Collieries need to watch long belt conveyors in roadways where firedamp and coal dust make every walk a risk. A maker of mine equipment will supply them with a battery-driven inspection robot that hangs under a monorail beam. It patrols unattended, carries a colour and a thermal camera, gas sensors and a loudspeaker, and recharges itself at a station on the same rail from 127 V mains, with no person present. It must never run away, fall on the belt or ignite gas.

This is a premium product: approval and reliability come before price, though at 60 a year tooling must stay modest. The maker has a machine shop, plate and sheet work, coded welding, coating and electronics assembly. It also has suppliers for castings, forgings, gears, rubber, and moulded or printed plastics.

| Need | Target or limit |
|---|---|
| Rail | IPE 180 (180 × 91 mm, web 5.3, flanges 8); bends from 2 m radius; slopes to 25°; wet and dusty, friction 0.2 |
| Speed | at least 0.7 m/s |
| Safety | holds on the slope after any single drive or brake failure; survives a powered downhill run into the rail's end stops; stays on the rail if a wheel breaks |
| Size | 1200 mm long, 450 mm wide, 800 mm below the rail, at most |
| Mass on the rail | at most 170 kg |
| Energy | 48 V, 150 W on average, 5 h a patrol |
| Camera view | full circle; from straight down to 10° above level |
| Surroundings | IP54, −20 to 60 °C |
| Explosion protection | IEC 60079, Group I; no surface over 150 °C |
| Volume | 60 a year |

# The design

**1. What the slope and the end stop ask**

I estimate 148 kg: body 53, battery 18, charging receiver 2, bogies 45, drives 25, camera head 5. On 25° it pulls back with 148 × 9.81 × sin 25° = 614 N. Rolling resistance, taken as 1.2 % of 9.7 kN of wheel load, adds 116 N, so climbing takes 730 N.

A powered downhill run-on brings ½ × 148 × 0.785² + (1000 + 614) × 0.065 = 150 J. Two cellular buffers of 100 J take it at a peak of 5 kN. I also allow a side knock of 1 g, which is 730 N a bogie.

**2. Grip has to come from below the rail**

Driving the wheels that carry the robot is simplest. Their grip is only 0.2 × 1452 × cos 25° = 263 N, so it slides. A rack would hold, but must be fitted along every roadway.

So two 100 mm wheels press up against the rail's underside. Four springs, each squeezed 25 mm at 22 N/mm, lift a cradle with 2200 N. Less the cradle's weight, about 2100 N reaches each wheel: 2 × 2100 × 0.2 = 840 N of grip. Nuts on the spring rods set it.

**3. Bogies that follow a 2 m bend**

The bogies stand 433 mm apart. In a 2 m bend each must turn by asin(216.5/2000) = 6.2°; fixed wheels would scrub, so both bogies swivel. Acetal rollers on the web steer them, with 0.85 mm of play a side.

Each bogie hangs on two 80 mm polyurethane wheels. Each carries 1.4 kN, and about 3 kN in a buffer stop. The rollers' blocks reach 17.5 mm over the flange and lie 20 mm above it, so a broken wheel lets the robot drop 20 mm before they catch it.

The buffers bend the king pin with 5 kN × 234 mm = 1170 N m. On 35 mm that is 278 MPa, and I estimate 490 MPa in its 3.5 mm fillet. Hence quenched and tempered 42CrMo4, in two tapered roller bearings.

**4. A drive that fits under the flange**

A 400 W servo motor turns a 20:1 worm reducer. With the wheel on the reducer's own shaft, the case would reach 50 mm above the axis, which is the wheel's radius, and rub the rail. A 1:1 toothed belt puts the reducer 27 mm lower.

- Speed: 3000/20 = 150 rpm on 100 mm, so 150 × π × 0.1/60 = 0.785 m/s.
- Pull: 2 × 1.27 × 20 × 0.77/0.05 = 780 N, against 730 N.
- Reducers: 2 × 29/0.05 = 1160 N at full speed.
- Near shaft bearing, 6004: at an estimated 2 kN, about 14 000 h.

If a tyre is lost, the steel cradle top meets the rail after 7 mm, before the aluminium hub can at 8 mm.

**5. Brakes that don't share a failure**

Each travel motor has a brake, but a broken belt disconnects it. A third, spring-applied brake on the front bogie grips the flange's edges: 2 × 4000 × 0.2 = 1600 N against 614 N. If that one fails, the motor brakes hold up to the wheels' grip, 735 N on worn tyres.

Open, the rail brake's shoes stand 10 mm off the flange's edges. A bend of 2 m takes 3.0 mm of that, and the bogie's turn in its rollers' play up to 1.4 mm. The rail's tolerances to EN 10034 take up to 2 mm for the flange's width, 2.5 mm for its offset from the web, on which the rollers run, and 0.6 mm for a thin web: 9.5 mm in all. With a gap of 4 mm, a shoe could rub in the bend of even a true rail.

A limit switch trips 200 mm before the buffers. If only the rail brake works, the robot gains (614 − 116)/148 × 0.1 = 0.34 m/s down the slope in the 0.1 s until it closes, and runs 95 mm. From 1.12 m/s the brake then needs 85 mm, so 180 mm in all. Without the assumed rolling resistance it would be 207 mm, and the buffers would take the last 7.

**6. Keep thick steel for the circuits that need it**

One flameproof body would need walls of about 14 mm for 6 bar: 1.26 m² × 0.014 × 7850 = 138 kg, nearly the whole robot again. So the 48 V drives and fuses sit in a welded box of 220 × 184 mm with a machined lid. Battery, travel motors and rail brake have flameproof cases of their own. Potted supplies feed the computer, cameras and sensors with intrinsically safe 12 V.

The battery holds 48 × 20 = 960 Wh, or 6.4 h at 150 W.

**7. A body hung from its spine**

A bolted aluminium frame would be lighter, but light metal struck by rusty steel can spark, so the body's shell is steel. Hull, deck, side frames and a 110 × 43 × 3 mm spine are one weldment. The buffers' 1210 N m on the spine and a deck strip, at a 50 mm hole (8.0 cm³), give 150 MPa, with an estimated 175 at the peak. The harder places are beside the hole in a swivel's seat, at an estimated 290 MPa, and the side frames' corners, at 250, both in S355.

**8. A camera head without twisted leads**

The ball hangs in a yoke under the stepped-up belly. Pan turns on a hollow spindle with a slip ring, so it has no end. Tilt runs from 10° above level to 90° down. Each stepper gives 0.45 × 5 = 2.25 N m, and I count on 1.6 N m. A 4 kg ball out of balance by 10 mm asks 0.4 N m; seal friction comes on top.

**9. Charging without bare contacts**

Contacts would spark and gather dust. A potted induction pad hangs beside the rail, 27 mm from the robot's receiver. Its inverter sits in a flameproof box on the rail.

**10. Bought parts and leads**

Motors, reducers, belts, brakes, bearings, cameras, sensors and potted units are bought. Each travel motor has one 13 mm cable, with slack beside its swivel. Battery leads have loops, so the plugs can be drawn. The pack lies on a mat of soft EPDM foam, which its hold-downs squeeze by 0.8 of 4 mm. At an estimated 0.03 MPa that takes at most 28 000 × 0.03 = 840 N; solid rubber of this area would hardly give.

**Making, at 60 sets a year**

- Sheet and plate: laser cut and bent, with no press tools; flame paths are machined after welding.
- Bogie plates: laser cut, then milled and reamed where cheeks and cradle sides stand on dowels.
- Pins, axles, posts and housings: turned.
- Covers, fairings, yoke and ball shells: printed in ASA and painted. Moulds wouldn't pay. The paint must be a dissipative grade.
- Tyres: polyurethane moulded on their hubs.

**Assembly and service**

1. Weld and coat body and boxes; pressure-test the boxes.
2. Build the bogies with their drives; screw them to the deck.
3. Fit pan unit, control box, battery and computer through the side windows, then the covers.
4. Wire and shut the ball on the bench, slide it up the yoke's grooves, and plug it in.
5. Roll the robot onto an open rail end with its spring nuts run down; fit the buffers; clamp on the charger and align its pad; set the drive springs.

For the battery, turn off the main switch, take off the far cover, far panel and strap, draw the plugs, and slide the pack out. A new drive tyre is a workshop job.

**Check against the brief**

- Slope of 25°: to be tested with new tyres, up to 45 °C: the pull of 780 N is only 7 % over the 730 N asked, which rest on an estimated mass and an assumed rolling resistance. After 3 mm of wear the grip is 735 N against 730 N, which ends a tyre's life. Above 45 °C the drives lower their current, so the full climb is missed there. The servo drives and motors must give full load at 60 °C with the control box as it is, since battery, nose and loudspeaker leave no room for a larger one.
- Bends of 2 m: to be tested. By the sum in section 5, the rail brake's shoes keep 10 − 9.5 = 0.5 mm from the flange at worst. The brake is bought for this stroke at 4 kN and for closing within 0.1 s, which the test must show too.
- Speed: met, 0.785 m/s, and 0.738 m/s on worn tyres, against 0.7.
- Single failure: met by calculation, with at least 735 N of hold against 614 N. Broken wheel: not shown. The fall of 20 mm brings about 15 J from half the robot's weight and 26 J from the drive springs; blocks, screws and cheeks must be worked out for it. End stop: to be tested; at the tail end, near full buffer stroke, the tag reader passes a stop bracket with 5.35 mm to spare. Its post stands that far out because 5 mm further in only 0.35 mm would be left, less than the rollers' play.
- Size: met, 1056 × 402 mm of 1200 × 450, and 714 mm of 800 below the rail. The rear travel motor stands out behind the tail and sets the length.
- Mass: met by estimate, 148 kg of 170. The 335 kg entered is for robot, rail and charger together.
- Energy: doubtful. Steady driving on the level takes 116 × 0.785/0.77 = 118 W at the motor shafts, and the 12 V circuits for control, computer, sensors and cameras 59 W: 177 W before losses, against 150 W. The average over a patrol with its halts must be worked out; if it stays too high, the loads must fall. Cold and ageing to be tested.
- Charging unattended: to be tested; the dock switch has to stop the receiver within 10 mm of the pad's middle.
- Camera view: missed in part. The axes reach all of it, but toward the nose the sensor box under the belly is in the way: the colour camera sees only up to about 5° above level, and the thermal camera, which sits higher in the ball, only up to about 5° below it. Moving the box isn't enough: the belly is in the way too, and the thermal camera needs the head about 120 mm lower, where 800 − 714 = 86 mm is left. Would the buyer accept fixed cameras on the nose for this part?
- IP54: to be tested. −20 to 60 °C: met in part, since charging waits while the pack is over 50 °C. Can the buyer offer a charging place under 45 °C? If not, the pack needs cells that charge at over 60 °C.
- Surfaces: to be tested. The brake resistor should reach 60 + 65 = 125 °C, with a cut-out at 145 °C.
- Group I: needs its type test.
- Volume: suits these processes; not costed.

One more weak spot: the cradle clears the magnets under the rail by 5.5 mm new, but by under 2.5 mm with worn tyres, and strikes them if a tyre is lost. Grooves in the cradle top, or another place for the magnets, must be worked out before release.

The model that follows has no remedy yet for the full climb above 45 °C, the camera view toward the nose or the charging of a warm pack. The drives must be put right before its release, and so must the camera view and the charging, once the buyer has answered.

design.py (build123d, millimetres) builds the pieces and their assembly, and ends with product, the parts list, where each made piece names the folder of its shop programs. Its other words: bodies: what moves as one, the first standing still; joins: how the copies of a body hold; joints: a tree, each at 0 in the pose drawn; stops: copies that meet at the end of a range; couples: gears, screws, belts and cables; springs: their two ends; cables: drawn only; order: each copy with the way it comes from, and how far; show: about six seconds of the product at work; stands: false if it is held, hung or bolted down; mounted: what a wall, door or bench holds; yearly: how many are made in a year; spec: the ratings, loads, sizes and flows of such a product; drives: what moves each axis; tools: tool points with their payload. Part 1 of 5:

FILE: design.py
"""Rail-mounted mine inspection robot, standing at its induction charger on a length of its rail."""
import math
from collections import defaultdict, namedtuple
from functools import cache

from build123d import *


def grid(x, y, at=(0, 0)):
    """Four points, x and y to each side of a centre."""
    return [(at[0] + i * x, at[1] + j * y) for i in (-1, 1) for j in (-1, 1)]


def polar(r, angle, at=(0, 0)):
    return at[0] + r * math.cos(math.radians(angle)), at[1] + r * math.sin(math.radians(angle))


def ring(d, count, start=0, at=(0, 0)):
    """Points evenly spaced on a pitch circle."""
    return [polar(d / 2, start + k * 360 / count, at) for k in range(count)]


# Threads (ISO 261) and their clearance holes (ISO 273)
PITCH = {3: 0.5, 4: 0.7, 5: 0.8, 6: 1, 8: 1.25, 10: 1.5, 12: 1.75, 16: 2, 20: 1.5, 25: 1.5}
CLEAR = {3: 3.4, 4: 4.5, 5: 5.5, 6: 6.6, 8: 9, 10: 11, 12: 13.5, 16: 17.5}
KEY_GRIP = 0.02  # a keyseat is P9
CLINCH = {4: (5.4, 7.9, 2), 6: (8.7, 11, 4)}  # shank, body, height
STANDOFF, WELD_STUD = (7.1, 6), (5, 12)  # diameter, length
BEARINGS = {6004: (20, 27, 42, 12), 6202: (15, 21.4, 35, 11), 6204: (20, 28.6, 47, 14),  # bore, inner ring, outside, width
            6804: (20, 23.8, 32, 7), 6904: (20, 25.6, 37, 9), 32007: (35, 49, 62, 18)}
# The ring of a ball bearing that turns under its load is pressed, and the other slides; the swivels' tapered bearings are set by sleeves and shims
JOURNAL = {number: size[0] + (-0.01 if number == 6204 else 0.01) for number, size in BEARINGS.items()}  # g6, k6
SEAT = {number: size[2] + (-0.02 if number in (6204, 32007) else 0.01) for number, size in BEARINGS.items()}  # N7, H7
END_PLAY, LEAD_IN = 0.1, 0.5
DOWEL, DOWEL_TIGHT, DOWEL_SLIP, REAM_STOCK = (6, 16), 5.98, 6.03, 0.25  # ISO 2338

# Rail: IPE 180 to EN 10365
RAIL_UNDER, RAIL_H, RAIL_W, RAIL_WEB, RAIL_FLANGE, RAIL_ROOT = 714, 180, 91, 5.3, 8, 9
RAIL_TOP = RAIL_UNDER + RAIL_H
JOINT_X, JOINT_GAP = -1140, 0.4
RAIL_PIN, RAIL_PIN_Z = (8, 40), 7  # keeps the running flanges level at the joint
RAIL_LENGTHS = {"long": 2120, "short": 1040}
LUG = (140, 50, 55)
SPLICE_T, SPLICE_HOLE, SPLICE_BOLTS = 8, 16.5, [(x, 32) for x in (-108, 0, 108)]
TRAVEL = (-1600, 500)  # between the buffers of this length of rail
# A run-on at full speed and peak pull, 25 degrees downhill, brings 150 J: two buffers take it in 65 of stroke at 5 kN, with 140 MPa in their brackets
STOP_T, STOP_H, STOP_LEGS, STOP_BOLTS = 10, 60, (92, 80), (46, 74)
BUFFER_Y, BUFFER_D, BUFFER_L, BUFFER_STUD = 52, 63, 100, 25
TAG, TAG_Z, TAG_TRAVEL = (50, 16, 3), 28, (TRAVEL[0] + 350, 0, TRAVEL[1] - 350)  # on the web, at the charger and where the robot turns back
MAGNET, SWITCH_Y, LIMIT_LEAD = (60, 16, 1.5), {"limit": -34, "dock": 34}, 200  # thin strips under the rail, where the cradles pass; the rail brake alone stops the robot in about 180

# Rail clamps, from the top of the rail
CLAMP, CLAMP_BOLT_X, CLAMP_BOLT_Y = (320, 140, 8), 95, 58
CLAMP_WINDOWS, CLAMP_WINDOW_W = [(47.5, 62), (129, 36)], 80  # from the middle, length
JAW_W, JAW_H, JAW_HEEL, JAW_RELIEF = 35, 30, 4, 1

# Charger, from the top of the rail
DOCK_X, DOCK_Y, DOCK_T, DOCK_REACH = -234, 320, 5, 95
DOCK_HALF, DOCK_TOP_HALF, DOCK_BOTTOM, DOCK_SHOULDER = 195, 142, -729, -140
DOCK_WINDOW, DOCK_NECK = (126, -655, -206), (80, -43)  # half width, bottom, top; half width, top
DOCK_SLOT_X, DOCK_SLOT_W, DOCK_SLOT = 182, 7, (-614, -176)
PAD_LEAD, PAD_TIE_Z, TIE_BAND = 10, (-184, -330), (4.6, 0.4)
DOCK_HOLES = [(side * 140, z) for side in (-1, 1) for z in (-205, -528, -619)]
PAD, PAD_Z, PAD_SCREW_X = (300, 278, 70), -490, 89
STRIP = (386, 40, 6)
STRIP_Z = (PAD[1] - STRIP[1]) / 2

# Flameproof boxes for 6 bar inside, with flame paths of 25 and more outside the lids' seals
Case = namedtuple("Case", "length width height floor rim_x rim_y flange lid corner screws_x screws_y inset seal")
Seal = namedtuple("Seal", "cord width depth inset")  # an O-ring, its groove, and the groove's middle from the opening
WALL = 6
SUPPLY_X = -767
SUPPLY = Case(400, 300, 116, 12, 50, 60, 19.5, 14.5, 8, 4, 3, 20, Seal(3, 4, 2.3, 8))
LID_PIN, LID_PINS, HANDLE, HANDLE_X = (10, 50), [(-230, 95), (230, 95)], (120, 45, 10), 150
SUPPLY_BRACKET, SUPPLY_WINDOW, SUPPLY_BOLTS, GUSSET, GUSSET_X = (230, 400, 10), (96, 260), grid(68, 178), (46, 60), 37
BOSS_D, BOSS_L, BOSSES = 40, 28, [(-118, 36), (40, 36)]
EARTH_BOLT, EARTH_BOSS_L = (172, 82), 14
INVERTER, INVERTER_AT, INVERTER_FEET = (280, 150, 70), (0, -45), grid(150, 55)
MAINS, MAINS_AT, MAINS_FEET, EARTH_STUD = (90, 50, 50), (0, 85), [(-60, 0), (60, 0)], (100, 120)

# The robot's control box lies on its side, with its lid behind the far panel; places in it count as seen through the open lid
CONTROL_BACK = (290, -30, 137)
CONTROL = Case(220, 184, 118, 8, 24, 24, 9.5, 7.5, 36, 3, 2, 9, Seal(2, 3, 1.5, 3))
GLAND_WALL, GLAND_PITCH, GLAND_ROW = 8, 42, 68  # the pitch leaves room for an open spanner
POWER_GLANDS = {"battery": (-56, 86), "rear motor": (-2, 86), "front motor": (52, 86)}  # M25, for cables of 11 to 17
GLANDS = {"resistor": (-25, 38), "battery data": (17, 38), "rail brake": (59, 38)}  # M20, for cables of 6 to 10
FLOOR_GLANDS = [(k * GLAND_PITCH, GLAND_ROW) for k in (2, 1, 0, -1, -2)]  # M20, one for each potted unit
CONTROL_FEET, LEG_T, LEG_REACH, LEG_TOE = [(210, 135), (380, 135), (295, -97)], 10, (73, 103), (11, 17)
TRAY_X, TRAY_Y, TRAY_T, TRAY_STUDS, STUD_RELIEF = (-100, 98), (-82, 52), 4, [(-44, -60), (-44, 36), (84, -12), (84, 36)], 1.5
UNITS = {"Servo drive": ((96, 26, 58), [(14, -2), (14, 36)]), "Contactor": ((44, 40, 48), [(-12, -56)]), "Fuse holder": ((68, 44, 30), [(64, -56)]),
         "Converter": ((36, 50, 18), [(-72, 24)]), "Brake chopper": ((36, 56, 24), [(-72, -48)])}
UNIT_SCREWS = [(-12, 0), (12, 0)]
GROMMET_HOLE = 12.5
BOARD, BOARD_Z, BOARD_HOLES, BOARD_RISE = (80, 152, 1.6), 88, grid(33, 70), 12
BOARD_PLUGS = {"isolator": (-30, 50), "battery": (-30, 16), "relay": (-30, -50), "converter": (31, -45), "contactor": (31, 37), "rail brake": (31, 55),
               "front drive": (31, 15), "rear drive": (31, -15)}
# The potted sources of the intrinsically safe circuits stand outside the box, on the belly behind the near panel: their places along it, and their sockets
SAFE_UNITS = {"Safety relay": ([122], 3), "CAN isolator": ([164], 3), "Safe supply": ([222, 266, 326], 2)}
POTTED, POTTED_Y, POTTED_EARS = (36, 96, 32), -97, [(0, -55), (0, 55)]
POTTED_LEAD, POTTED_SOCKETS = 40, (-18, -29, -40)  # 50 of air between the plain lead and the nearest safe socket, to IEC 60079-11

# Body, from the middle of its belly
BELLY = 174
HALF_W, TOP, SKIN, DECK_T, FRAME_T, PANEL_T = 167, 303, 1.5, 2, 2, 1
FOOT_D, FOOT_H = 20, 18
NOSE_X, NOSE_CUT, TAIL_X = 450, (37, 55), -444
STEP_X, STEP_RUN, STEP_H = -68, 47, 78
PROFILE = [(TAIL_X, TOP), (TAIL_X, STEP_H), (STEP_X - STEP_RUN, STEP_H), (STEP_X, 0), (NOSE_X - NOSE_CUT[0], 0), (NOSE_X, NOSE_CUT[1]), (NOSE_X, TOP)]
DECK_TOP, FACE = TOP + DECK_T, HALF_W + PANEL_T
BORDER, RIB_X, RIB_W, PANEL_INSET = 24, (-72, 95), 32, 5
FRAME_Y, PANEL_TAPE = HALF_W - STANDOFF[1], (12, 6)  # the frames' inner faces; the panels stop on stand-offs, with their tape squeezed by a third
BEACON_AT = (328, -146)
# Hull, frames, deck, spine and cross members are one weldment, whose nose sags 0.12 under the body's 77 kg. A buffer stop of 5 kN and 1210 N m gives
# 290 MPa beside a seat's hole, 250 in a frame's corner and 175 in the spine, all S355, and 145 in the deck
SPINE_W, SPINE_H, SPINE_T, SWIVEL_SEAT = 110, 43, 3, (120, 12)
DRAINS, TAIL_DRAIN = [(-45, 140), (403, 100)], (-433, 100)
PANEL_SCREWS = [(121, 16), (362, 13), (437, 88), (437, 262), (329, 290)]
PANEL_SCREWS += [(10, 14), (-125, 92), (-280, 92), (-431, 92), (-431, 284), (-375, 288)]
FAR_SCREW = (-225, 288)  # on the near side, the receiver backs this edge
COVER_X, COVER_RISE, COVER_WALL, COVER_SEAT = (-100, 105), 20, 3, 7
BAND = ((128, 240), (87, 214))  # lower and upper edge, at the cover's two ends
BAND_SEAM, BAND_T = -39, 2
COVER_SCREWS = [(x, z) for x in RIB_X for z in (48, 283)]
LOUVRE_X, LOUVRE_W = range(-30, 83, 14), 6
SPEAKER_AT, SPEAKER_D, RING_D, RING_T, RING_PCD, RING_CHAMFERS = (343, 102), 121, 162, 6, 142, (2.5, 2)
FAIRING_T, FAIRING_EYE, FAIRING_R = 13, (341, 112), 91
FAIRING_SLIT, FAIRING_RIDGES = (90, 108, 218), [(85, 20, 95), (90, 48, 95)]  # round the loudspeaker: radius, first and last angle
FAIRING_SCREWS = [(165, 184), (165, 103), (240, 139)]
GRILLE_D, GRILLE_T, GRILLE_HOLE, GRILLE_PITCH = 133, 1, 4.5, 8
PANE, PANE_AT, DISPLAY, DISPLAY_AT = (190, 72, 3), (222, 261), (186, 48, 18), (222, 251)
STATUS_LAMP, STATUS_AT, TYPE_PLATE, TYPE_PLATE_AT = (52, 18), (328, 258), (84, 84, 1), (383, 255)
END_T, END_W, END_WRAP, END_SCREWS = 6, 280, 17, grid(120, 80, (0, 190))
RADAR, RADAR_GAP, TAIL_RADAR_Z = (240, 36, 8), 0.4, 150
NOSE_RADAR, NOSE_RADAR_Z = (120, 36, 12), 100
KEY_SWITCHES, KEY_SWITCH_L = {"Main switch": (-50, 225), "Reset switch": (50, 225)}, 36  # on the tail
RECEIVER, RECEIVER_AT, RECEIVER_SCREWS = (260, 150, 44), (DOCK_X, RAIL_TOP + PAD_Z - BELLY), grid(100, 35)  # centred on the pad
SENSOR_BOX, SENSOR_X, SENSOR_SCREWS = (142, 276, 38), 129, grid(61, 128)
SENSOR_VENTS, SENSOR_INLET = [(28, -28, 30), (-8, 42, 42)], (26, -112)
GAS_MODULE, GAS_SCREWS, GAS_PORT_Z, BARB, HOSE = (100, 180, 22), grid(42, 82), 16, (4.4, 6), (4, 7)
PROBES, WORK_LAMPS = [(373, -100), (241, 68)], [(12, -112), (12, 112)]
BATTERY, BATTERY_X, BATTERY_FEET, STRAP_W, STRAP_T = (124, 256, 202), sum(RIB_X) / 2, grid(35, 146), 110, 2  # it slides out between the ribs
BATTERY_PORTS, BATTERY_KEY_PORT = {"power": (95, 125), "data": (40, 125), "charge": (-70, 160)}, (-15, 100)  # on its tail side: y, z
BATTERY_SOCKET, BATTERY_PLUG = (24, 16), (34, 60)  # diameter, length
MAT_T, MAT_SQUEEZE = 4, 0.8
STRAP_H = BATTERY[2] + MAT_T - MAT_SQUEEZE
COMPUTER, COMPUTER_EARS = (90, 150, 28), [(0, -85), (0, 85)]
PORT, SIGNALS_AT = (8, 8), (345, -80)
PORTS = {"Computer": {"video": (-1, -10), "reader": (-1, -55), "tail radar": (-1, -35), "tail aerial": (-1, 62)}
         | {name: (1, 14 * k - 63) for k, name in enumerate(["bus", "feed", "near probe", "signals", "gas", "far probe", "floor radar", "nose radar", "dock", "nose aerial"])},
         "Signal unit": {name: (-1, 64 - 16 * k)
                         for k, name in enumerate(["feed", "amplifier", "computer", "work lamp", "beacon", "near display", "far display", "near speaker", "far speaker"])}}
BEACON_ROWS = [(20, 23, 23), (28, 48, 31), (46, 73, 41), (79, 85, 45), (111, 74, 40), (133, 46, 28), (142, 20, 18)]  # height, half length, half width
BEACON_WALL, SOCKET_D, SOCKET_H = 2.5, 40, 20
BRACKET_T, READER_STEM = 4, 14
KNOB_AT, KNOB_Z, KNOB_SCREWS = (-25, -128), 97, [(-40, 28), (40, 28)]
READER_AT, READER_Z, READER_SCREWS = (-410, -120), 237, [(-15, 28), (15, 28)]  # the reader passes the stop brackets with 5 to spare
SWITCH_X, SWITCH_POST, SWITCH_REACH, SWITCH_STEM, SWITCH_SCREWS = 346, (92, 215, 3), 24, 30, [(50, -18), (50, 18)]
DECK_GLANDS = {"beacon": (50, -108), "stop": (-100, -85), "reader": (-410, -55), "rail brake": (290, 72), "limit": (330, 72), "dock": (370, 72)}
AERIALS = [(-372, 140), (412, 108)]
RESISTOR, RESISTOR_AT, RESISTOR_EARS, RESISTOR_STEM = (300, 56, 46), (220, 132), [(-160, 0), (160, 0)], (-90, 0)

# Bogies, from the underside of the rail
BOGIE_X = {"front": 168, "rear": -265}
SPINE_X = (BOGIE_X["rear"] - SWIVEL_SEAT[0] / 2, BOGIE_X["front"] + SWIVEL_SEAT[0] / 2)
MOTOR_GLANDS = {f"{end} motor": (x - 145, 102) for end, x in BOGIE_X.items()}  # M25, in the deck
BASE, BASE_TOP = (184, 238, 12), -160
CHEEK_Y, CHEEK_T, CHEEK_HALF, CHEEK_FOOT = 104, 15, 38, 54
CHEEK_WINDOW, FOOT_SCREW_X = (38, 97, -80), (-44, 0, 44)  # width, height, centre
BEACON_LEAD, BEACON_TIE_X, BEACON_TIE_Z = 7, BOGIE_X["front"] - (CHEEK_HALF + CHEEK_WINDOW[0] / 2) / 2, (-98, -52)
BLOCK_X, BLOCK_Y, BLOCK_Z, BLOCK_SCREWS = (50, 114), 28, (28, 64), [(62, 50), (104, 50)]
FOOT_DOWEL_X, BLOCK_DOWELS, BLOCK_EYE, BLOCK_EYE_D = (-22, 22), [(83, 35), (83, 57)], (93, -68), 25
ROD_AT, ROD_D, ROD_THREAD, ROD_TIP, ROD_PILOT = (70, 90), 16, 72, 14, 10
SPRING_D, SPRING_WIRE, SPRING_COILS, SPRING_L, SPRING_FREE = 48, 6, 8, 90, 115  # 22 N/mm: four press with 2230 N; the nuts under the motor are set 2.4 higher
SEAT_T, SPRING_PILOT, BUSH_FLANGE = 6, 35, 8
ROLLER_AT, ROLLER_D, ROLLER_Z, ROLLER_BEARING_Z = (84, 43.5), 80, (82, 110), 88
ROLLER_LIP, ROLLER_FLOAT, ROLLER_GRIP = 3, 0.5, 0.1
WHEEL_D, WHEEL_Y, TREAD = 80, (13, 45), 8
WHEEL_Z = RAIL_FLANGE + WHEEL_D / 2
AXLE_SPIGOT, AXLE_SCREWS = 14, ring(32, 3, 90)
DRIVE_D, DRIVE_W, DRIVE_BORE, SPACER_SINK = 100, 40, 22, 3.5  # the drive, drawn with its motor toward +x
CRADLE_Z, CRADLE_Y, CRADLE_T, CRADLE_DROP, BUSH_D = (-13, -7), (-50, 23), 10, 4, 24  # CRADLE_Y: the inner faces of its two sides
CRADLE_SCREW_X, CRADLE_DOWEL_X = 60, 80
FAR_BEARING, NEAR_BEARING = 6904, 6004  # of the drive shaft: the near one, between wheel and pulley, carries most
FAR_PROUD, NEAR_PROUD, BEARING_LIP, HUB_GAP = 1, 3.5, 2.5, 1.5  # they stand proud of the sides' inner faces, the near one into the hub
PULLEY_TEETH, BELT_PITCH, BELT_TEETH, BELT_W, BELT_BACK, BELT_SLOPE = 22, 8, 52, 20, 2.2, -14  # HTD 8M
PULLEY_Y, PULLEY_R = (34, 57), PULLEY_TEETH * BELT_PITCH / 2 / math.pi - 0.686
BELT_SPARE = 2  # teeth that the idler takes up: without it, the belt lifts over the flanges
BELT_CENTRES = (BELT_TEETH - BELT_SPARE - PULLEY_TEETH) * BELT_PITCH / 2
DRIVE_AT = (0, -DRIVE_D / 2)
REDUCER_AT = polar(BELT_CENTRES, BELT_SLOPE, DRIVE_AT)
IDLER_ALONG, IDLER_SPANS = 51, BELT_CENTRES + BELT_SPARE * BELT_PITCH  # as large as the pulleys, inside the belt; a key reaches it between cheek and spring
IDLER_BELOW = math.sqrt((IDLER_SPANS ** 2 - BELT_CENTRES ** 2) * (1 / 4 - ((IDLER_ALONG - BELT_CENTRES / 2) / IDLER_SPANS) ** 2))
IDLER_AT = polar(IDLER_BELOW, BELT_SLOPE - 90, polar(IDLER_ALONG, BELT_SLOPE, DRIVE_AT))
GUARD_R, GUARD_DROP, GUARD_H, GUARD_WALL, GUARD_SCREWS = 36, 3, 29, 2.4, [(116, -34), (104, -127)]
WORM_RATIO, WORM_DROP, REDUCER_HALF, REDUCER_NOSE, REDUCER_SPIGOT, REDUCER_SCREWS = 20, 40, 39, 70, 60, ring(75, 4, 45)  # size 040
REDUCER_Y, REDUCER_SIDE = sum(CRADLE_Y) / 2, (CRADLE_Y[1] - CRADLE_Y[0]) / 2
SHAFT_D, MOTOR_D, MOTOR_L, MOTOR_GLAND = 18, 84, 150, (67, 125)
MOTOR_FLANGE, MOTOR_SPIGOT, MOTOR_SHAFT, MOTOR_SCREWS = 90, 83, 14, ring(104, 4, 45)  # 90 mm motor flange
BRAKE, BRAKE_X, BRAKE_SCREWS, BRAKE_FOOT_T = (40, 152), 120, grid(14, 34, (70, 0)), 12  # the rail brake, on the front bogie
SHOE, SHOE_GAP = (36, 7, 14), 10  # of the gap to the flange's edge, a bend of 2 m and the rollers' play take 4.4, and the rail's tolerances 5.1
KING_D, KING_FLANGE, KING_FILLET, KING_SPIGOT, KING_SCREWS, KING_WASHER = 80, 14, 3.5, 30, ring(60, 4, 45), (46, 8)
# The buffers' 5 kN load the upper 32007 with 22 kN, 0.4 of its static rating, and bend the king pin with 280 MPa, 490 in its fillet
HOUSING_D, HOUSING_FLANGE, HOUSING_H, HOUSING_DEPTH, HOUSING_SPIGOT, HOUSING_SCREWS = 74, (108, 10), 45, 30, 72, ring(92, 4, 45)
SWIVEL, SWIVEL_FELT, SWIVEL_SHIM = 10, (49, 74, 5), (35, 45, 1)

# Camera head, from the centre of its ball
HEAD_X, BALL_Z, PAN, TILT = -285, 120, -20, 32
BALL_R, BALL_FLAT, BALL_FACE, BALL_WALL, FACE_D, FACE_T = 120, 91, 86, 3, 160, 3
BALL_EYE, BALL_SEAM, TAPE_T, TRUNNION_D, LEAD_BORE, FELT = 48, 2, 3, 44, 12, (43, 60, 4)
LENS_Z, THERMAL_Z, LAMP_X = -30, 45, 32
BEZELS, BEZEL_T = {"Lens": 84, "Thermal": 42}, 2
FLUTE_X, FLUTE_R, FLUTE_DEPTH, FLUTE_ARC = (46, 57, 68), 4, 1, (-32, 90)  # the arc counts from under the ball to its back
ARM_PANEL_R, ARM_PANEL_SEAM = 50, (2, 0.8)  # width, depth
TRUNNION_SPIGOT, SOCKET_Z, PLUG, FAN, FAN_AT, FAN_EYE = (18, 2), 8, (8, 24), (40, 40, 10), (0, 42), 36
WINDOWS = {"Lens window": (62, [(0, LENS_Z)]), "Thermal window": (28, [(0, THERMAL_Z)]), "Lamp window": (18, [(-LAMP_X, THERMAL_Z), (LAMP_X, THERMAL_Z)])}
YOKE_R, YOKE_TOP, YOKE_ROOF, YOKE_WALL, YOKE_ARCH, ARM_X, ARM_TOP = 133, 129, 7, 4, 73, (94, 101), 124
ARM_SCREWS = [(side * y, z) for side in (-1, 1) for y, z in ((68, 54), (62, -36))]
COLLAR_D, COLLAR_BORE, PAN_POSTS, PAN_POST_H, PAN_PLATE_T = 306, 274, ring(290, 4, 45), 20, 5
PAN_FELT = (83, 108, 3)  # lies in the hull, and wipes the rim of the spindle's flange
GEAR_TEETH, PINION_TEETH, MODULE, GEAR_W, GEAR_BORE, BACKLASH = 90, 18, 1, 8, 24, 0.1
GEAR_CENTRES, PINION_HUB = MODULE * (GEAR_TEETH + PINION_TEETH) / 2, 10
GEAR_SCREWS, TRUNNION_SCREWS, YOKE_SCREWS, YOKE_DOWELS, FAN_SCREWS = ring(33, 3, 60), ring(33, 3), ring(70, 4, 45), ring(70, 2, 90), grid(16, 16)
TILT_RANGE, TILT_PIN_R, TILT_SLOT_W = (-10, 90), 30, 8  # from level; the stop pin meets the ends of its slot 2 degrees further on
STEPPER_SCREWS, STEPPER_SPIGOT, STEPPER_L = grid(15.5, 15.5), 22, 55  # NEMA 17
PAN_MOTOR_ANGLE, TILT_MOTOR_ANGLE = 90, 58
PAN_HOUSING_D, PAN_HOUSING_H, PAN_SCREWS, SLIP_SCREWS, PAN_BEARINGS, PAN_THREAD = 56, 53, ring(66, 4, 45), ring(49, 3), (0, 26), 9
TILT_PLATE_X, TILT_PLATE_R = (65, 75), 72
SHELL_SCREWS, SHELL_SINK, SEALING_WASHER = [(54, 20), (36, -46)], 4, (4.1, 8, 0.8)
SHELF_Y, SHELF_Z, SHELF_SCREW_Y = (-60, 50), (8, 16), 30
ZOOM_SCREWS, THERMAL_SCREWS, LAMP_SCREW_X = grid(20, 22, (0, 14)), [(-22, -42), (22, -42)], 46
LAMP_BOARD, LAMP_BOARD_Z, LAMP_BOARD_EYE = (110, 60, 1.6), 37, 24
LAMP_PLUGS = {"slip ring": (-42, -5), "fan": (42, -5), "thermal core": (25, -5), "zoom camera": (-25, -5)}

LOW, HIGH = (Align.CENTER, Align.CENTER, Align.MIN), (Align.CENTER, Align.CENTER, Align.MAX)
CUT = Mode.SUBTRACT


def outline(*corners, on=Plane.XY):
    """A closed sketch through corners (x, y), or (x, y, r) for a radius; a negative r is a chamfer."""
    if sum(a[0] * b[1] - a[1] * b[0] for a, b in zip(corners, corners[1:] + corners[:1])) < 0:
        corners = corners[::-1]
    with BuildSketch(on) as sketch:
        Polygon(*[c[:2] for c in corners], align=None)
        for x, y, r in (c for c in corners if len(c) == 3 and c[2]):
            (fillet if r > 0 else chamfer)(sketch.vertices().sort_by_distance((x, y, 0))[0], abs(r))
    return sketch.sketch


def half_section(*corners):
    """The section of a round piece: corners (diameter, z), or (diameter, z, chamfer); a negative chamfer is a radius."""
    return outline(*[(c[0] / 2, c[1], -c[2] if len(c) == 3 else 0) for c in corners], on=Plane.XZ)


def mirrored(*corners):
    """Corners of the right half of an outline, followed by those of the left."""
    return corners + tuple((-c[0], *c[1:]) for c in corners[::-1])


def beside(path, gap):
    """The path moved to its left."""
    normals = [Vector(a[1] - b[1], b[0] - a[0]).normalized() for a, b in zip(path, path[1:])]
    pairs = zip(normals[:1] + normals, normals + normals[-1:])
    return [tuple(Vector(p) + (m + n) * gap / (1 + m.dot(n)))[:2] for p, (m, n) in zip(path, pairs)]


def strip(path, t, r, on):
    """The section of a bent strip, t thick to the left of its path, with inner radius r."""
    left = [(b[0] - a[0]) * (c[1] - b[1]) > (b[1] - a[1]) * (c[0] - b[0]) for a, b, c in zip(path, path[1:], path[2:])]
    one = [(*p, q) for p, q in zip(path, [0, *(r + t * turn for turn in left), 0])]
    other = [(*p, q) for p, q in zip(beside(path, t), [0, *(r + t * (not turn) for turn in left), 0])]
    return outline(*one, *other[::-1], on=on)


def on(face, points):
    """Places on a face, given as a plane or as a height; their z points out of it."""
    plane = face if isinstance(face, Plane) else Plane.XY.offset(face)
    return [Location(plane) * Pos(*p) for p in points]


def under(z, points):
    """Places on an underside."""
    return [Pos(*p, z) * Rot(180, 0, 0) for p in points]


def holes(places, d, depth):
    with Locations(*places):
        Cylinder(d / 2, depth, align=HIGH, mode=CUT)


def blind_threads(places, d, depth):
    """Tapped to depth, and drilled three pitches deeper."""
    holes(places, d, depth)
    holes(places, round(d - PITCH[d], 1), depth + 3 * PITCH[d])


def led_in(places, d, depth, size=LEAD_IN):
    """Bores with a chamfer at the mouth."""
    holes(places, d, depth)
    with Locations(*places):
        Cone(d / 2, d / 2 + size, size, align=HIGH, mode=CUT)


def dowel_holes(places, d, depth):
    """Reamed to depth, and drilled 1 deeper."""
    holes(places, d, depth)
    holes(places, DOWEL[0] - REAM_STOCK, depth + 1)


def countersunk(places, d, depth):
    """For ISO 10642 heads."""
    holes(places, CLEAR[d], depth)
    with Locations(*places):
        Cone(CLEAR[d] / 2, 1.12 * d, 1.12 * d - CLEAR[d] / 2, align=HIGH, mode=CUT)


def slab(x, y, t, r=0, z=0, at=(0, 0), mode=Mode.ADD):
    """A rectangle with round corners, from z upward."""
    extrude(outline(*[(at[0] + i * x / 2, at[1] + j * y / 2, r) for i, j in ((-1, -1), (1, -1), (1, 1), (-1, 1))], on=Plane.XY.offset(z)), t, mode=mode)


def disc(d, z0, z1, at=(0, 0), mode=Mode.ADD):
    with Locations((*at, z0)):
        Cylinder(d / 2, z1 - z0, align=LOW, mode=mode)


def slots(length, width, centres, face=Plane.XY, angle=0):
    with BuildSketch(face) as sketch:
        with Locations(*centres):
            SlotOverall(length, width, rotation=angle)
    return sketch.sketch


def hexagon(flats, z0, z1, mode=Mode.ADD):
    """A hexagon with turned-off corners, or a socket."""
    corners = ring(flats / math.cos(math.pi / 6), 6)
    with BuildPart() as prism:
        extrude(outline(*corners, on=Plane.XY.offset(z0)), z1 - z0)
        if mode == Mode.ADD:
            revolve(half_section((0, z0), (flats, z0), (1.2 * flats, z0 + 0.06 * flats), (1.2 * flats, z1 - 0.06 * flats), (flats, z1), (0, z1)), Axis.Z, mode=Mode.INTERSECT)
    add(prism.part, mode=mode)


def keyseat(d, key, length, z):
    """A DIN 6885 keyseat on the +x side of a shaft."""
    extrude(slots(length - KEY_GRIP, key - KEY_GRIP, [(0, z)], Plane.YZ.offset(d / 2 - key / 2 - 0.5), 90), key, mode=CUT)


def keyway_reach(d, key):
    return d / 2 + key / 2 - 0.2


def keyway(d, key, z0, z1):
    """A DIN 6885 keyway on the +x side of a bore."""
    reach = keyway_reach(d, key)
    slab(reach, key, z1 - z0, z=z0, at=(reach / 2, 0), mode=CUT)


def gear_outline(teeth):
    """Involute teeth of 20 degrees, the first on +x."""
    pitch, angle = MODULE * teeth / 2, math.radians(20)
    base, root, tip = pitch * math.cos(angle), pitch - 1.25 * MODULE, pitch + MODULE

    def half(r):
        roll = math.acos(min(base / r, 1))
        return math.degrees((math.pi * MODULE / 2 - BACKLASH) / 2 / pitch + math.tan(angle) - angle - math.tan(roll) + roll)

    with BuildSketch() as sketch:
        with BuildLine():
            for at in (k * 360 / teeth for k in range(teeth)):
                rise, fall = ([polar(r, at + side * half(r)) for r in (root, pitch, tip)] for side in (-1, 1))
                ThreePointArc(*rise)
                Line(rise[2], fall[2])
                ThreePointArc(*fall[::-1])
                Line(fall[0], polar(root, at + 360 / teeth - half(root)))
        make_face()
    return sketch.sketch


# ---------------------------------------------------------------- Rail and charger

def buffer_from_joint(kind):
    """How far the face of a buffer stands from the rail joint."""
    reach = BOGIE_X["front"] + BLOCK_X[1] + TRAVEL[1] if kind == "long" else BOGIE_X["rear"] - BLOCK_X[1] + TRAVEL[0]
    return abs(reach - JOINT_X)


@cache
def make_rail(kind):
    """A length of track as sold: along +x from the joint, with its joint lug and the holes for the joint's pin and an end stop."""
    web, edge, top = RAIL_WEB / 2, RAIL_W / 2, RAIL_H - RAIL_FLANGE
    with BuildPart() as part:
        section = mirrored((edge, 0), (edge, RAIL_FLANGE), (web, RAIL_FLANGE, RAIL_ROOT), (web, top, RAIL_ROOT), (edge, top), (edge, RAIL_H))
        extrude(outline(*section, on=Plane.YZ.offset(JOINT_GAP / 2)), RAIL_LENGTHS[kind])
        slab(*LUG, z=RAIL_H, at=((LUG[0] + JOINT_GAP) / 2, 0))
        holes(on(Plane.XZ.offset(edge), [(x, RAIL_H + z) for x, z in SPLICE_BOLTS[1:]]), SPLICE_HOLE, RAIL_W)
        led_in([Pos(JOINT_GAP / 2, 0, RAIL_PIN_Z) * Rot(0, -90, 0)], RAIL_PIN[0] + (-0.02 if kind == "long" else 0.1), RAIL_PIN[1] / 2 + 1)
        holes(on(Plane.XZ.offset(web), [(buffer_from_joint(kind) + BUFFER_L + x, WHEEL_Z) for x in STOP_BOLTS]), CLEAR[10], RAIL_WEB)
    return part.part


@cache
def make_splice_plate():
    """Joins two lengths of rail; the roof chain's shackle goes through its slot."""
    with BuildPart() as part:
        extrude(outline(*mirrored((128, 2, 4), (128, 56, 16), (50, 56, 20), (28, 84, 16))), SPLICE_T)
        holes(on(SPLICE_T, SPLICE_BOLTS), SPLICE_HOLE, SPLICE_T)
        extrude(slots(36, 12, [(0, 66)]), SPLICE_T, mode=CUT)
    return part.part


@cache
def make_stop_bracket():
    """One leg lies on the web, the other carries the buffer"""
    with BuildPart() as part:
        extrude(strip([(0, STOP_LEGS[1]), (0, 0), (STOP_LEGS[0], 0)], STOP_T, 15, Plane.XY), STOP_H / 2, both=True)
        holes(on(Plane.XZ, [(x, 0) for x in STOP_BOLTS]), CLEAR[10], STOP_T)
        holes(on(Plane.YZ.offset(STOP_T), [(BUFFER_Y - RAIL_WEB / 2, 0)]), CLEAR[10], STOP_T)
    return part.part


@cache
def make_buffer():
    with BuildPart() as part:
        revolve(half_section((0, -BUFFER_STUD), (10, -BUFFER_STUD, 0.6), (10, 0), (BUFFER_D, 0), (BUFFER_D, BUFFER_L, 5), (0, BUFFER_L)), Axis.Z)
    return part.part


@cache
def make_marker(size):
    """A tag or magnet that is bonded to the rail"""
    with BuildPart() as part:
        slab(*size, r=2)
    return part.part


@cache
def make_clamp_plate():
    with BuildPart() as part:
        slab(*CLAMP, r=4)
        for x, length in mirrored(*CLAMP_WINDOWS):
            slab(length, CLAMP_WINDOW_W, CLAMP[2], r=8, at=(x, 0), mode=CUT)
        holes(on(CLAMP[2], grid(CLAMP_BOLT_X, CLAMP_BOLT_Y) + [(0, -CLAMP_BOLT_Y), (0, CLAMP_BOLT_Y)]), CLEAR[10], CLAMP[2])
    return part.part


@cache
def make_clamp_jaw():
    """Its heel bears on the plate, and its toe pinches the rail's top flange."""
    outer, edge = CLAMP[1] / 2, RAIL_W / 2 + 0.5
    with BuildPart() as part:
        extrude(outline((outer, 0), (outer, -JAW_H), (outer - JAW_W, -JAW_H), (outer - JAW_W, -RAIL_FLANGE), (edge, -RAIL_FLANGE), (edge, -JAW_RELIEF),
                        (outer - JAW_HEEL, -JAW_RELIEF), (outer - JAW_HEEL, 0), on=Plane.YZ), CLAMP[0] / 2, both=True)
        holes(on(-JAW_RELIEF, [(x, CLAMP_BOLT_Y) for x in (-CLAMP_BOLT_X, 0, CLAMP_BOLT_X)]), 10, JAW_H)
    return part.part


@cache
def make_dock_frame():
    """One bent plate: a fork that slides across the rail on its slots, and a frame in which the pad is set for height."""
    top, front = CLAMP[2] + DOCK_T, Plane.XZ.offset(DOCK_Y)
    wide, sill, lintel = DOCK_WINDOW
    with BuildPart() as part:
        extrude(strip([(DOCK_REACH, top), (-DOCK_Y, top), (-DOCK_Y, DOCK_BOTTOM)], DOCK_T, 8, Plane.YZ), DOCK_HALF, both=True)
        face = mirrored((DOCK_HALF, DOCK_BOTTOM, 4), (DOCK_HALF, DOCK_SHOULDER, 10), (DOCK_TOP_HALF, -8), (DOCK_TOP_HALF, top))
        extrude(outline(*face, on=front), -DOCK_Y - DOCK_REACH, mode=Mode.INTERSECT)
        extrude(outline(*mirrored((wide, sill, 12), (wide, lintel, 8), (DOCK_NECK[0], lintel, 34), (*DOCK_NECK, 8)), on=front), -DOCK_T, mode=CUT)
        extrude(slots(DOCK_SLOT[1] - DOCK_SLOT[0], DOCK_SLOT_W, [(x, sum(DOCK_SLOT) / 2) for x in (-DOCK_SLOT_X, DOCK_SLOT_X)], front, 90), -DOCK_T, mode=CUT)
        holes(on(front, DOCK_HOLES), CLEAR[6], DOCK_T)
        extrude(outline(*mirrored((66, -255, 8), (66, DOCK_REACH)), on=Plane.XY.offset(CLAMP[2])), DOCK_T, mode=CUT)
        extrude(slots(160, CLEAR[10], [(-CLAMP_BOLT_X, 0), (CLAMP_BOLT_X, 0)], Plane.XY.offset(CLAMP[2]), 90), DOCK_T, mode=CUT)
    return part.part


@cache
def make_pad_strip():
    with BuildPart() as part:
        slab(*STRIP, r=3)
        holes(on(STRIP[2], [(-PAD_SCREW_X, 0), (PAD_SCREW_X, 0)]), CLEAR[6], STRIP[2])
        holes(on(STRIP[2], [(-DOCK_SLOT_X, 0), (DOCK_SLOT_X, 0)]), 6, STRIP[2])
    return part.part


@cache
def make_charging_pad():
    with BuildPart() as part:
        slab(*PAD, r=10, z=-PAD[2])
        holes(on(0, grid(PAD_SCREW_X, STRIP_Z)), 6, 14)
        with Locations(Plane.ZY.offset(PAD[0] / 2)), Locations((-PAD[2] / 2, -75)):
            Cylinder(11, 22, align=LOW)
    return part.part


@cache
def make_supply_bracket():
    with BuildPart() as part:
        slab(*SUPPLY_BRACKET, r=4)
        slab(*SUPPLY_WINDOW, SUPPLY_BRACKET[2], r=6, mode=CUT)
        countersunk(on(SUPPLY_BRACKET[2], grid(CLAMP_BOLT_X, CLAMP_BOLT_Y)), 10, SUPPLY_BRACKET[2])
        holes(on(SUPPLY_BRACKET[2], SUPPLY_BOLTS), CLEAR[12], SUPPLY_BRACKET[2])
    return part.part


def lid_screws(case):
    """Evenly spaced along each side; a widely rounded corner has none."""
    x, y = case.length / 2 + case.rim_x - case.inset, case.width / 2 + case.rim_y - case.inset
    if case.corner > case.inset:
        return ([(x * ((2 * i + 1) / case.screws_x - 1), side * y) for i in range(case.screws_x) for side in (-1, 1)]
                + [(side * x, y * ((2 * j + 1) / case.screws_y - 1)) for j in range(case.screws_y) for side in (-1, 1)])
    return [(x * (2 * i / (case.screws_x - 1) - 1), y * (2 * j / (case.screws_y - 1) - 1))
            for i in range(case.screws_x) for j in range(case.screws_y) if i in (0, case.screws_x - 1) or j in (0, case.screws_y - 1)]


def round_opening(case, out, z):
    """A flange's opening, grown by out, at the height z."""
    x, y = case.length / 2 - WALL + out, case.width / 2 - WALL + out
    return outline(*mirrored((x, -y, 6 + out), (x, y, 6 + out)), on=Plane.XY.offset(z))


def case_seal(case):
    """An O-ring as it lies on the floor of its groove."""
    r = case.seal.cord / 2
    path = round_opening(case, case.seal.inset, r).wire()
    with BuildPart() as part:
        with BuildSketch(Plane(origin=path @ 0, z_dir=path % 0)):
            Circle(r)
        sweep(path=path)
    return part.part


@cache
def make_supply_seal():
    return case_seal(SUPPLY)


def case_flange(case, screw):
    seal = case.seal
    with BuildPart() as part:
        slab(case.length + 2 * case.rim_x, case.width + 2 * case.rim_y, case.flange, r=case.corner)
        extrude(round_opening(case, 0, 0), case.flange, mode=CUT)
        extrude(round_opening(case, seal.inset + seal.width / 2, case.flange) - round_opening(case, seal.inset - seal.width / 2, case.flange), -seal.depth, mode=CUT)
        holes(on(case.flange, lid_screws(case)), screw, case.flange)
    return part.part


def case_lid(case, screw):
    """The joint face lies at z = 0."""
    with BuildPart() as part:
        slab(case.length + 2 * case.rim_x, case.width + 2 * case.rim_y, case.lid, r=case.corner)
        holes(on(case.lid, lid_screws(case)), CLEAR[screw], case.lid)
    return part.part


@cache
def make_supply_flange():
    with BuildPart() as part:
        add(case_flange(SUPPLY, 10))
        holes(on(SUPPLY.flange, LID_PINS), LID_PIN[0] - 0.02, SUPPLY.flange)
    return part.part


@cache
def make_supply_lid():
    """Two pins guide it clear of the flame path, and keep it on the box when its screws are out."""
    with BuildPart() as part:
        add(case_lid(SUPPLY, 10))
        countersunk(on(SUPPLY.lid, lid_screws(SUPPLY)), 10, SUPPLY.lid)  # shrouds the screw heads
        holes(on(SUPPLY.lid, LID_PINS), LID_PIN[0] + 0.8, SUPPLY.lid)
    return part.part


@cache
def make_lid_handle():
    span, height, d = HANDLE
    with BuildPart() as part:
        with BuildLine(Plane.YZ) as bow:
            FilletPolyline((-span / 2, 0), (-span / 2, height), (span / 2, height), (span / 2, 0), radius=1.5 * d)
        with BuildSketch(), Locations((0, -span / 2)):
            Circle(d / 2)
        sweep(path=bow.wire())
    return part.part


@cache
def make_supply_floor():
    with BuildPart() as part:
        slab(SUPPLY.length, SUPPLY.width, SUPPLY.floor)
        slab(SUPPLY_BRACKET[0] - 54, SUPPLY_BRACKET[1], SUPPLY.floor, r=6)
        holes(on(SUPPLY.floor, SUPPLY_BOLTS), CLEAR[12], SUPPLY.floor)
    return part.part


@cache
def make_supply_side():
    with BuildPart() as part:
        slab(SUPPLY.length, SUPPLY.height, WALL, at=(0, SUPPLY.height / 2))
    return part.part


@cache
def make_supply_end():
    with BuildPart() as part:
        slab(SUPPLY.width - 2 * WALL, SUPPLY.height, WALL, at=(0, SUPPLY.height / 2))
        holes(on(WALL, BOSSES), BOSS_D - 10, WALL)
    return part.part


@cache
def make_supply_gusset():
    with BuildPart() as part:
        extrude(outline((0, 0), (GUSSET[0], 0), (*GUSSET, 4), (0, GUSSET[1])), WALL)
    return part.part


@cache
def make_gland_boss():
    with BuildPart() as part:
        revolve(half_section((20, 0), (BOSS_D, 0, 1), (BOSS_D, BOSS_L, 1), (20, BOSS_L)), Axis.Z)  # M20 x 1.5
    return part.part


@cache
def make_earth_boss():
    """A weld boss, tapped M8; its face stays bare."""
    with BuildPart() as part:
        revolve(half_section((8, 0), (FOOT_D, 0, 0.5), (FOOT_D, EARTH_BOSS_L, 0.5), (8, EARTH_BOSS_L)), Axis.Z)
    return part.part


@cache
def make_mains_block():
    with BuildPart() as part:
        slab(*MAINS, r=3)
        slab(2 * MAINS_FEET[1][0] + 20, 30, 3, r=4)
        holes(on(3, MAINS_FEET), CLEAR[6], 3)
    return part.part


@cache
def make_foot():
    """A weld boss, tapped M6"""
    with BuildPart() as part:
        revolve(half_section((6, 0), (FOOT_D, 0, 0.5), (FOOT_D, FOOT_H, 0.5), (6, FOOT_H)), Axis.Z)
    return part.part


@cache
def make_inverter():
    with BuildPart() as part:
        slab(*INVERTER, r=6)
        slab(INVERTER[0] + 40, INVERTER[1], 3, r=6)
        holes(on(3, INVERTER_FEET), CLEAR[6], 3)
    return part.part


# ---------------------------------------------------------------- Body

NOSE_SLANT = Plane(origin=(NOSE_X - NOSE_CUT[0] / 2, 0, NOSE_CUT[1] / 2), x_dir=(0, 1, 0), z_dir=(NOSE_CUT[1], 0, -NOSE_CUT[0]))
NOSE_FACE = Plane.YZ.offset(NOSE_X)
TAIL_FACE = Plane(origin=(TAIL_X, 0, 0), x_dir=(0, -1, 0), z_dir=(-1, 0, 0))
DECK_FEET = [(x + u, y + v) for (u, v), screws in ((KNOB_AT, KNOB_SCREWS), (READER_AT, READER_SCREWS), ((SWITCH_X, 0), SWITCH_SCREWS)) for x, y in screws]
SIGNAL_STUDS = [(SIGNALS_AT[0] + y, SIGNALS_AT[1]) for _, y in COMPUTER_EARS]
SAFE_STUDS = [(x, POTTED_Y + y) for places, _ in SAFE_UNITS.values() for x in places for _, y in POTTED_EARS]
RADAR_FACES = {"floor": NOSE_SLANT, "nose": Plane(on(NOSE_FACE, [(0, NOSE_RADAR_Z)])[0]), "tail": Plane(on(TAIL_FACE, [(0, TAIL_RADAR_Z)])[0])}


def moved(points, by):
    return [(x + by[0], y + by[1]) for x, y in points]


def panel_screws(far):
    return PANEL_SCREWS + [FAR_SCREW] * far


def band_edge(x, edge):
    """The height of the band's lower (0) or upper (1) edge."""
    return BAND[0][edge] + (BAND[1][edge] - BAND[0][edge]) * (x - COVER_X[0]) / (COVER_X[1] - COVER_X[0])


@cache
def make_hull():
    """One bent strip: tail, stepped belly and nose."""
    with BuildPart() as part:
        extrude(strip(PROFILE, SKIN, SKIN, Plane.XZ), HALF_W, both=True)
        holes(under(STEP_H, [(HEAD_X, 0)]), 90, SKIN)
        holes(under(STEP_H, moved(PAN_POSTS, (HEAD_X, 0))), CLEAR[5], SKIN)
        holes(under(0, CONTROL_FEET), CLEAR[6], SKIN)
        holes(under(0, DRAINS) + under(STEP_H, [TAIL_DRAIN]), 5, SKIN)
        holes(under(0, PROBES + WORK_LAMPS + [(SENSOR_X, 0)]), 12.5, SKIN)
        holes(under(0, moved(SENSOR_SCREWS, (SENSOR_X, 0))) + on(NOSE_FACE, END_SCREWS) + on(TAIL_FACE, END_SCREWS), CLINCH[4][0], SKIN)
        holes([Location(face) for face in RADAR_FACES.values()], GROMMET_HOLE, SKIN)
        holes(on(TAIL_FACE, KEY_SWITCHES.values()), 22.5, SKIN)
    return part.part


@cache
def make_side_frame(far=False):
    """Welded inside the hull and under the deck; all that the body holds goes in through its windows"""
    edge, inner = beside(PROFILE, SKIN), beside(PROFILE, BORDER)
    lintel, posts = TOP - BORDER, [x + side * RIB_W / 2 for x in RIB_X for side in (-1, 1)]
    with BuildPart() as part:
        extrude(outline(edge[0], *[(*p, 2 * SKIN) for p in edge[1:-1]], edge[-1]), FRAME_T)
        for corners in ([(inner[0][0], lintel), inner[1], (posts[0], inner[1][1]), (posts[0], lintel)],
                        [(posts[1], lintel), (posts[1], SKIN + FOOT_H), (posts[2], SKIN + FOOT_H), (posts[2], lintel)],
                        [(posts[3], lintel), (posts[3], BORDER), inner[4], inner[5], (inner[6][0], lintel)]):
            extrude(outline(*[(*c, 10) for c in corners]), FRAME_T, mode=CUT)
        holes(on(FRAME_T, panel_screws(far) + COVER_SCREWS), STANDOFF[0], FRAME_T)
    return part.part


def make_near_frame():
    return make_side_frame()


def make_far_frame():
    return make_side_frame(far=True)


@cache
def make_deck():
    with BuildPart() as part:
        slab(NOSE_X - TAIL_X, 2 * HALF_W, DECK_T, r=3, at=((NOSE_X + TAIL_X) / 2, 0))
        for x in BOGIE_X.values():
            holes(on(DECK_T, [(x, 0)]), HOUSING_SPIGOT + 0.5, DECK_T)
            holes(on(DECK_T, moved(HOUSING_SCREWS, (x, 0))), CLEAR[8], DECK_T)
        holes(on(DECK_T, [BEACON_AT]), CLEAR[8], DECK_T)
        holes(on(DECK_T, DECK_FEET + moved(RESISTOR_EARS, RESISTOR_AT)), CLINCH[6][0], DECK_T)
        holes(on(DECK_T, SIGNAL_STUDS), 4, DECK_T)
        holes(on(DECK_T, DECK_GLANDS.values()), 16.5, DECK_T)
        holes(on(DECK_T, MOTOR_GLANDS.values()), 25.5, DECK_T)
        holes(on(DECK_T, AERIALS + moved([RESISTOR_STEM], RESISTOR_AT)), 12.5, DECK_T)
    return part.part


@cache
def make_spine():
    """A channel that the deck closes to a box; keys reach the swivels' screws through its web"""
    half, web = SPINE_W / 2, SPINE_T - SPINE_H
    with BuildPart() as part:
        extrude(strip([(-half, 0), (-half, -SPINE_H), (half, -SPINE_H), (half, 0)], SPINE_T, 2 * SPINE_T, Plane.YZ.offset(SPINE_X[0])), SPINE_X[1] - SPINE_X[0])
        for x in BOGIE_X.values():
            holes(on(web, [(x, 0)]), 26, SPINE_T)
            holes(on(web, moved(HOUSING_SCREWS, (x, 0))), 14.5, SPINE_T)
        holes(on(web, [(sum(SPINE_X) / 2 + x, 0) for x in (-114, -38, 38, 114)]), 50, SPINE_T)  # the powder gun reaches in here
    return part.part


@cache
def make_swivel_seat():
    """Welded between the spine's legs, where it takes a swivel's four screws"""
    length, t = SWIVEL_SEAT
    with BuildPart() as part:
        slab(length, SPINE_W - 2 * SPINE_T, t)
        holes(on(t, [(0, 0)]), HOUSING_SPIGOT + 0.5, t)
        holes(on(t, HOUSING_SCREWS), CLEAR[8], t)
    return part.part


@cache
def make_cross_member():
    """Shuts an end of the spine, and carries both frames"""
    with BuildPart() as part:
        extrude(outline(*mirrored((SPINE_W / 2 + 3, -SPINE_H, 6), (92, -BORDER, 20), (FRAME_Y, -BORDER), (FRAME_Y, 0))), SPINE_T)
    return part.part


@cache
def make_panel_tape():
    """Stuck round the inside of a panel, and notched at the stand-offs"""
    width, t = PANEL_TAPE
    with BuildPart() as part:
        for gap, mode in ((PANEL_INSET, Mode.ADD), (PANEL_INSET + width, CUT)):
            extrude(outline(*[(x, min(z, TOP - gap), 4) for x, z in beside(PROFILE, gap)]), t, mode=mode)
        holes(on(t, panel_screws(far=True) + COVER_SCREWS), STANDOFF[0] + 2, t)
    return part.part

@cache
def make_side_panel(far=False):
    edge = beside(PROFILE, PANEL_INSET)
    with BuildPart() as part:
        extrude(outline(*[(x, min(z, TOP - 4), 4) for x, z in edge]), PANEL_T)
        holes(on(PANEL_T, [SPEAKER_AT]), SPEAKER_D, PANEL_T)
        holes(on(PANEL_T, panel_screws(far) + COVER_SCREWS + FAIRING_SCREWS + ring(RING_PCD, 4, 0, SPEAKER_AT)), 5, PANEL_T)
        slab(DISPLAY[0] - 14, DISPLAY[1] - 14, PANEL_T, r=3, at=DISPLAY_AT, mode=CUT)
        holes(on(PANEL_T, [STATUS_AT]), 12.5, PANEL_T)
        if not far:
            holes(on(PANEL_T, moved(RECEIVER_SCREWS, RECEIVER_AT)), CLEAR[6], PANEL_T)
            holes(on(PANEL_T, [RECEIVER_AT]), 20, PANEL_T)
    return part.part


def make_near_panel():
    return make_side_panel()


def make_far_panel():
    return make_side_panel(far=True)


@cache
def make_middle_cover(far=False):
    """A faceted shell that stands on the panel and hooks under the belly."""
    top, rise, wall = DECK_TOP + COVER_WALL, COVER_RISE, COVER_WALL
    slant = STEP_RUN / STEP_H

    def skin(x):
        return outline((top, 0), (top, 6), (band_edge(x, 1), rise), (band_edge(x, 0), rise), (12, 10), (-10, 0), (-10, -19), (-0.3, -19), (-0.3, 0), on=Plane.YZ.offset(x))

    def room(x):
        return outline((top - wall, -1), (top - wall, 3.5), (band_edge(x, 1), rise - wall), (band_edge(x, 0), rise - wall), (13, 7), (3, 2.5), (3, -1), on=Plane.YZ.offset(x))

    def corner(shift):
        return outline((STEP_X + shift + 20 * slant, -20), (STEP_X + shift - 100 * slant, 100), (-160, 100), (-160, -20))

    with BuildPart() as hollow:
        loft([room(COVER_X[0] + wall), room(COVER_X[1] - wall)], ruled=True)
        extrude(corner(wall + 0.5), 30, both=True, mode=CUT)
        holes(on(rise, COVER_SCREWS), 13, rise + 1)
    with BuildPart() as part:
        loft([skin(x) for x in COVER_X], ruled=True)
        extrude(corner(0), 30, both=True, mode=CUT)
        add(hollow.part, mode=CUT)
        for x in LOUVRE_X:
            for low, high in ((34, band_edge(x, 0) - 14), (band_edge(x, 1) + 14, top - 11)):
                extrude(slots(high - low, LOUVRE_W, [(x, (low + high) / 2)], angle=90), rise, mode=CUT)
        holes(on(rise, COVER_SCREWS), CLEAR[4], rise)
        holes(on(rise, COVER_SCREWS), 8.5, rise - COVER_SEAT)
        if far:
            mirror(about=Plane.XY, mode=Mode.REPLACE)
    return part.part


def make_near_cover():
    return make_middle_cover()


def make_far_cover():
    return make_middle_cover(far=True)


def band_plate(left, right):
    with BuildPart() as part:
        extrude(outline(*[(x, band_edge(x, edge), 2) for x, edge in ((left, 0), (right, 0), (right, 1), (left, 1))]), BAND_T)
    return part.part


@cache
def make_long_band():
    return band_plate(BAND_SEAM + 1.5, COVER_X[1])


@cache
def make_short_band():
    return band_plate(COVER_X[0], BAND_SEAM - 1.5)


def round_speaker(r, first, last, width):
    """A curved slot on the fairing's face."""
    with BuildSketch(Plane.XY.offset(FAIRING_T)) as sketch:
        with BuildLine(mode=Mode.PRIVATE) as arc:
            CenterArc(SPEAKER_AT, r, first, last - first)
        SlotArc(arc.edge(), width)
    return sketch.sketch


@cache
def make_fairing(far=False):
    """An open frame that runs on from the band and closes round the loudspeaker."""
    left = COVER_X[1] + 1
    with BuildPart() as part:
        with BuildSketch():
            add(outline((left, 74), polar(FAIRING_R, 256, FAIRING_EYE), polar(FAIRING_R, 86, FAIRING_EYE), (left, 221)))
            with Locations(FAIRING_EYE):
                Circle(FAIRING_R)
        extrude(amount=FAIRING_T)
        chamfer(part.faces().sort_by(Axis.Z)[-1].edges(), 2)
        extrude(outline((left - 1, 100), (146, 96, 4), (148, 192, 4), (left - 1, 197)), FAIRING_T, mode=CUT)
        with BuildSketch() as window:
            with BuildLine():
                ThreePointArc((187, 89), (182, 138), (200, 188))
                Line((200, 188), (246, 183))
                ThreePointArc((246, 183), (222, 132), (227, 80))
                Line((227, 80), (187, 89))
            make_face()
            fillet(window.vertices(), 3)
        extrude(amount=FAIRING_T, mode=CUT)
        groove = Plane.XY.offset(FAIRING_T)
        extrude(slots(160, 4, [(190, 70)], groove, -11), -2, mode=CUT)
        extrude(slots(170, 4, [(196, 204)], groove, -4.5), -2, mode=CUT)
        extrude(round_speaker(*FAIRING_SLIT, 5), -FAIRING_T, mode=CUT)
        for ridge in FAIRING_RIDGES:
            extrude(round_speaker(*ridge, 2.5), -2, mode=CUT)
        holes(on(FAIRING_T, [SPEAKER_AT]), SPEAKER_D, FAIRING_T)
        holes(on(FAIRING_T, [SPEAKER_AT]), GRILLE_D + 0.6, GRILLE_T)
        holes(on(FAIRING_T, FAIRING_SCREWS + ring(RING_PCD, 4, 0, SPEAKER_AT)), CLEAR[4], FAIRING_T)
        if far:
            mirror(about=Plane.XY, mode=Mode.REPLACE)
    return part.part


def make_near_fairing():
    return make_fairing()


def make_far_fairing():
    return make_fairing(far=True)


@cache
def make_speaker_ring():
    with BuildPart() as part:
        revolve(half_section((SPEAKER_D, 0), (RING_D, 0), (RING_D, RING_T, RING_CHAMFERS[0]), (SPEAKER_D, RING_T, RING_CHAMFERS[1])), Axis.Z)
        holes(on(RING_T, ring(RING_PCD, 4)), CLEAR[4], RING_T)
    return part.part


@cache
def make_grille():
    rows = range(-8, 9)
    points = [((i + j % 2 / 2) * GRILLE_PITCH, j * GRILLE_PITCH * math.sin(math.pi / 3)) for i in rows for j in rows]
    with BuildPart() as part:
        disc(GRILLE_D, 0, GRILLE_T)
        holes(on(GRILLE_T, [p for p in points if math.hypot(*p) < SPEAKER_D / 2 - GRILLE_HOLE]), GRILLE_HOLE, GRILLE_T)
    return part.part


@cache
def make_loudspeaker():
    with BuildPart() as part:
        revolve(half_section((0, -40), (70, -40), (70, -26), (118, -5), (152, -5), (152, 0), (112, 0), (40, -20), (0, -16)), Axis.Z)
        holes(on(0, ring(RING_PCD, 4)), 4, 5)
    return part.part


@cache
def make_display_pane():
    with BuildPart() as part:
        slab(*PANE, r=3)
    return part.part


@cache
def make_display():
    with BuildPart() as part:
        slab(*DISPLAY, r=3, z=-DISPLAY[2])
        slab(DISPLAY[0] - 14.6, DISPLAY[1] - 14.6, PANEL_T - 0.2, r=3)  # its bezel locates it in the panel's window
    return part.part


@cache
def make_status_lamp():
    with BuildPart() as part:
        extrude(slots(*STATUS_LAMP, [(0, 0)], angle=90), 8)
        fillet(part.faces().sort_by(Axis.Z)[-1].edges(), 4)
        disc(12, -10, 0)
    return part.part


@cache
def make_type_plate():
    with BuildPart() as part:
        slab(*TYPE_PLATE, r=3)
    return part.part


def radar_seat(face, length, width):
    """The opening for an obstacle radar, and a recess behind it in which its flange is sealed."""
    extrude(slots(length + 0.6, width + 0.6, [(0, 0)], face), END_T, mode=CUT)
    extrude(slots(length + 9, width + 9, [(0, 0)], face), 2 + RADAR_GAP, mode=CUT)


@cache
def make_nose_cover():
    path = [(NOSE_X, TOP - 5), PROFILE[5], PROFILE[4], (PROFILE[4][0] - END_WRAP, 0)]
    with BuildPart() as part:
        extrude(strip(path, END_T, 3, Plane.XZ), END_W / 2, both=True)
        radar_seat(RADAR_FACES["floor"], *RADAR[:2])
        radar_seat(RADAR_FACES["nose"], *NOSE_RADAR[:2])
        holes(on(0, DRAINS[1:]), 8, END_T)  # under the drain
        holes(on(NOSE_FACE.offset(END_T), END_SCREWS), CLEAR[4], END_T)
    return part.part


@cache
def make_tail_cover():
    low, high = STEP_H - 2, TOP - 5
    with BuildPart() as part:
        slab(END_W, high - low, END_T, r=10, at=(0, (low + high) / 2))
        chamfer(part.faces().sort_by(Axis.Z)[-1].edges(), 2)
        radar_seat(Plane(origin=(0, TAIL_RADAR_Z, 0)), *RADAR[:2])
        holes(on(END_T, KEY_SWITCHES.values()), 32, END_T)
        holes(on(END_T, END_SCREWS), CLEAR[4], END_T)
    return part.part
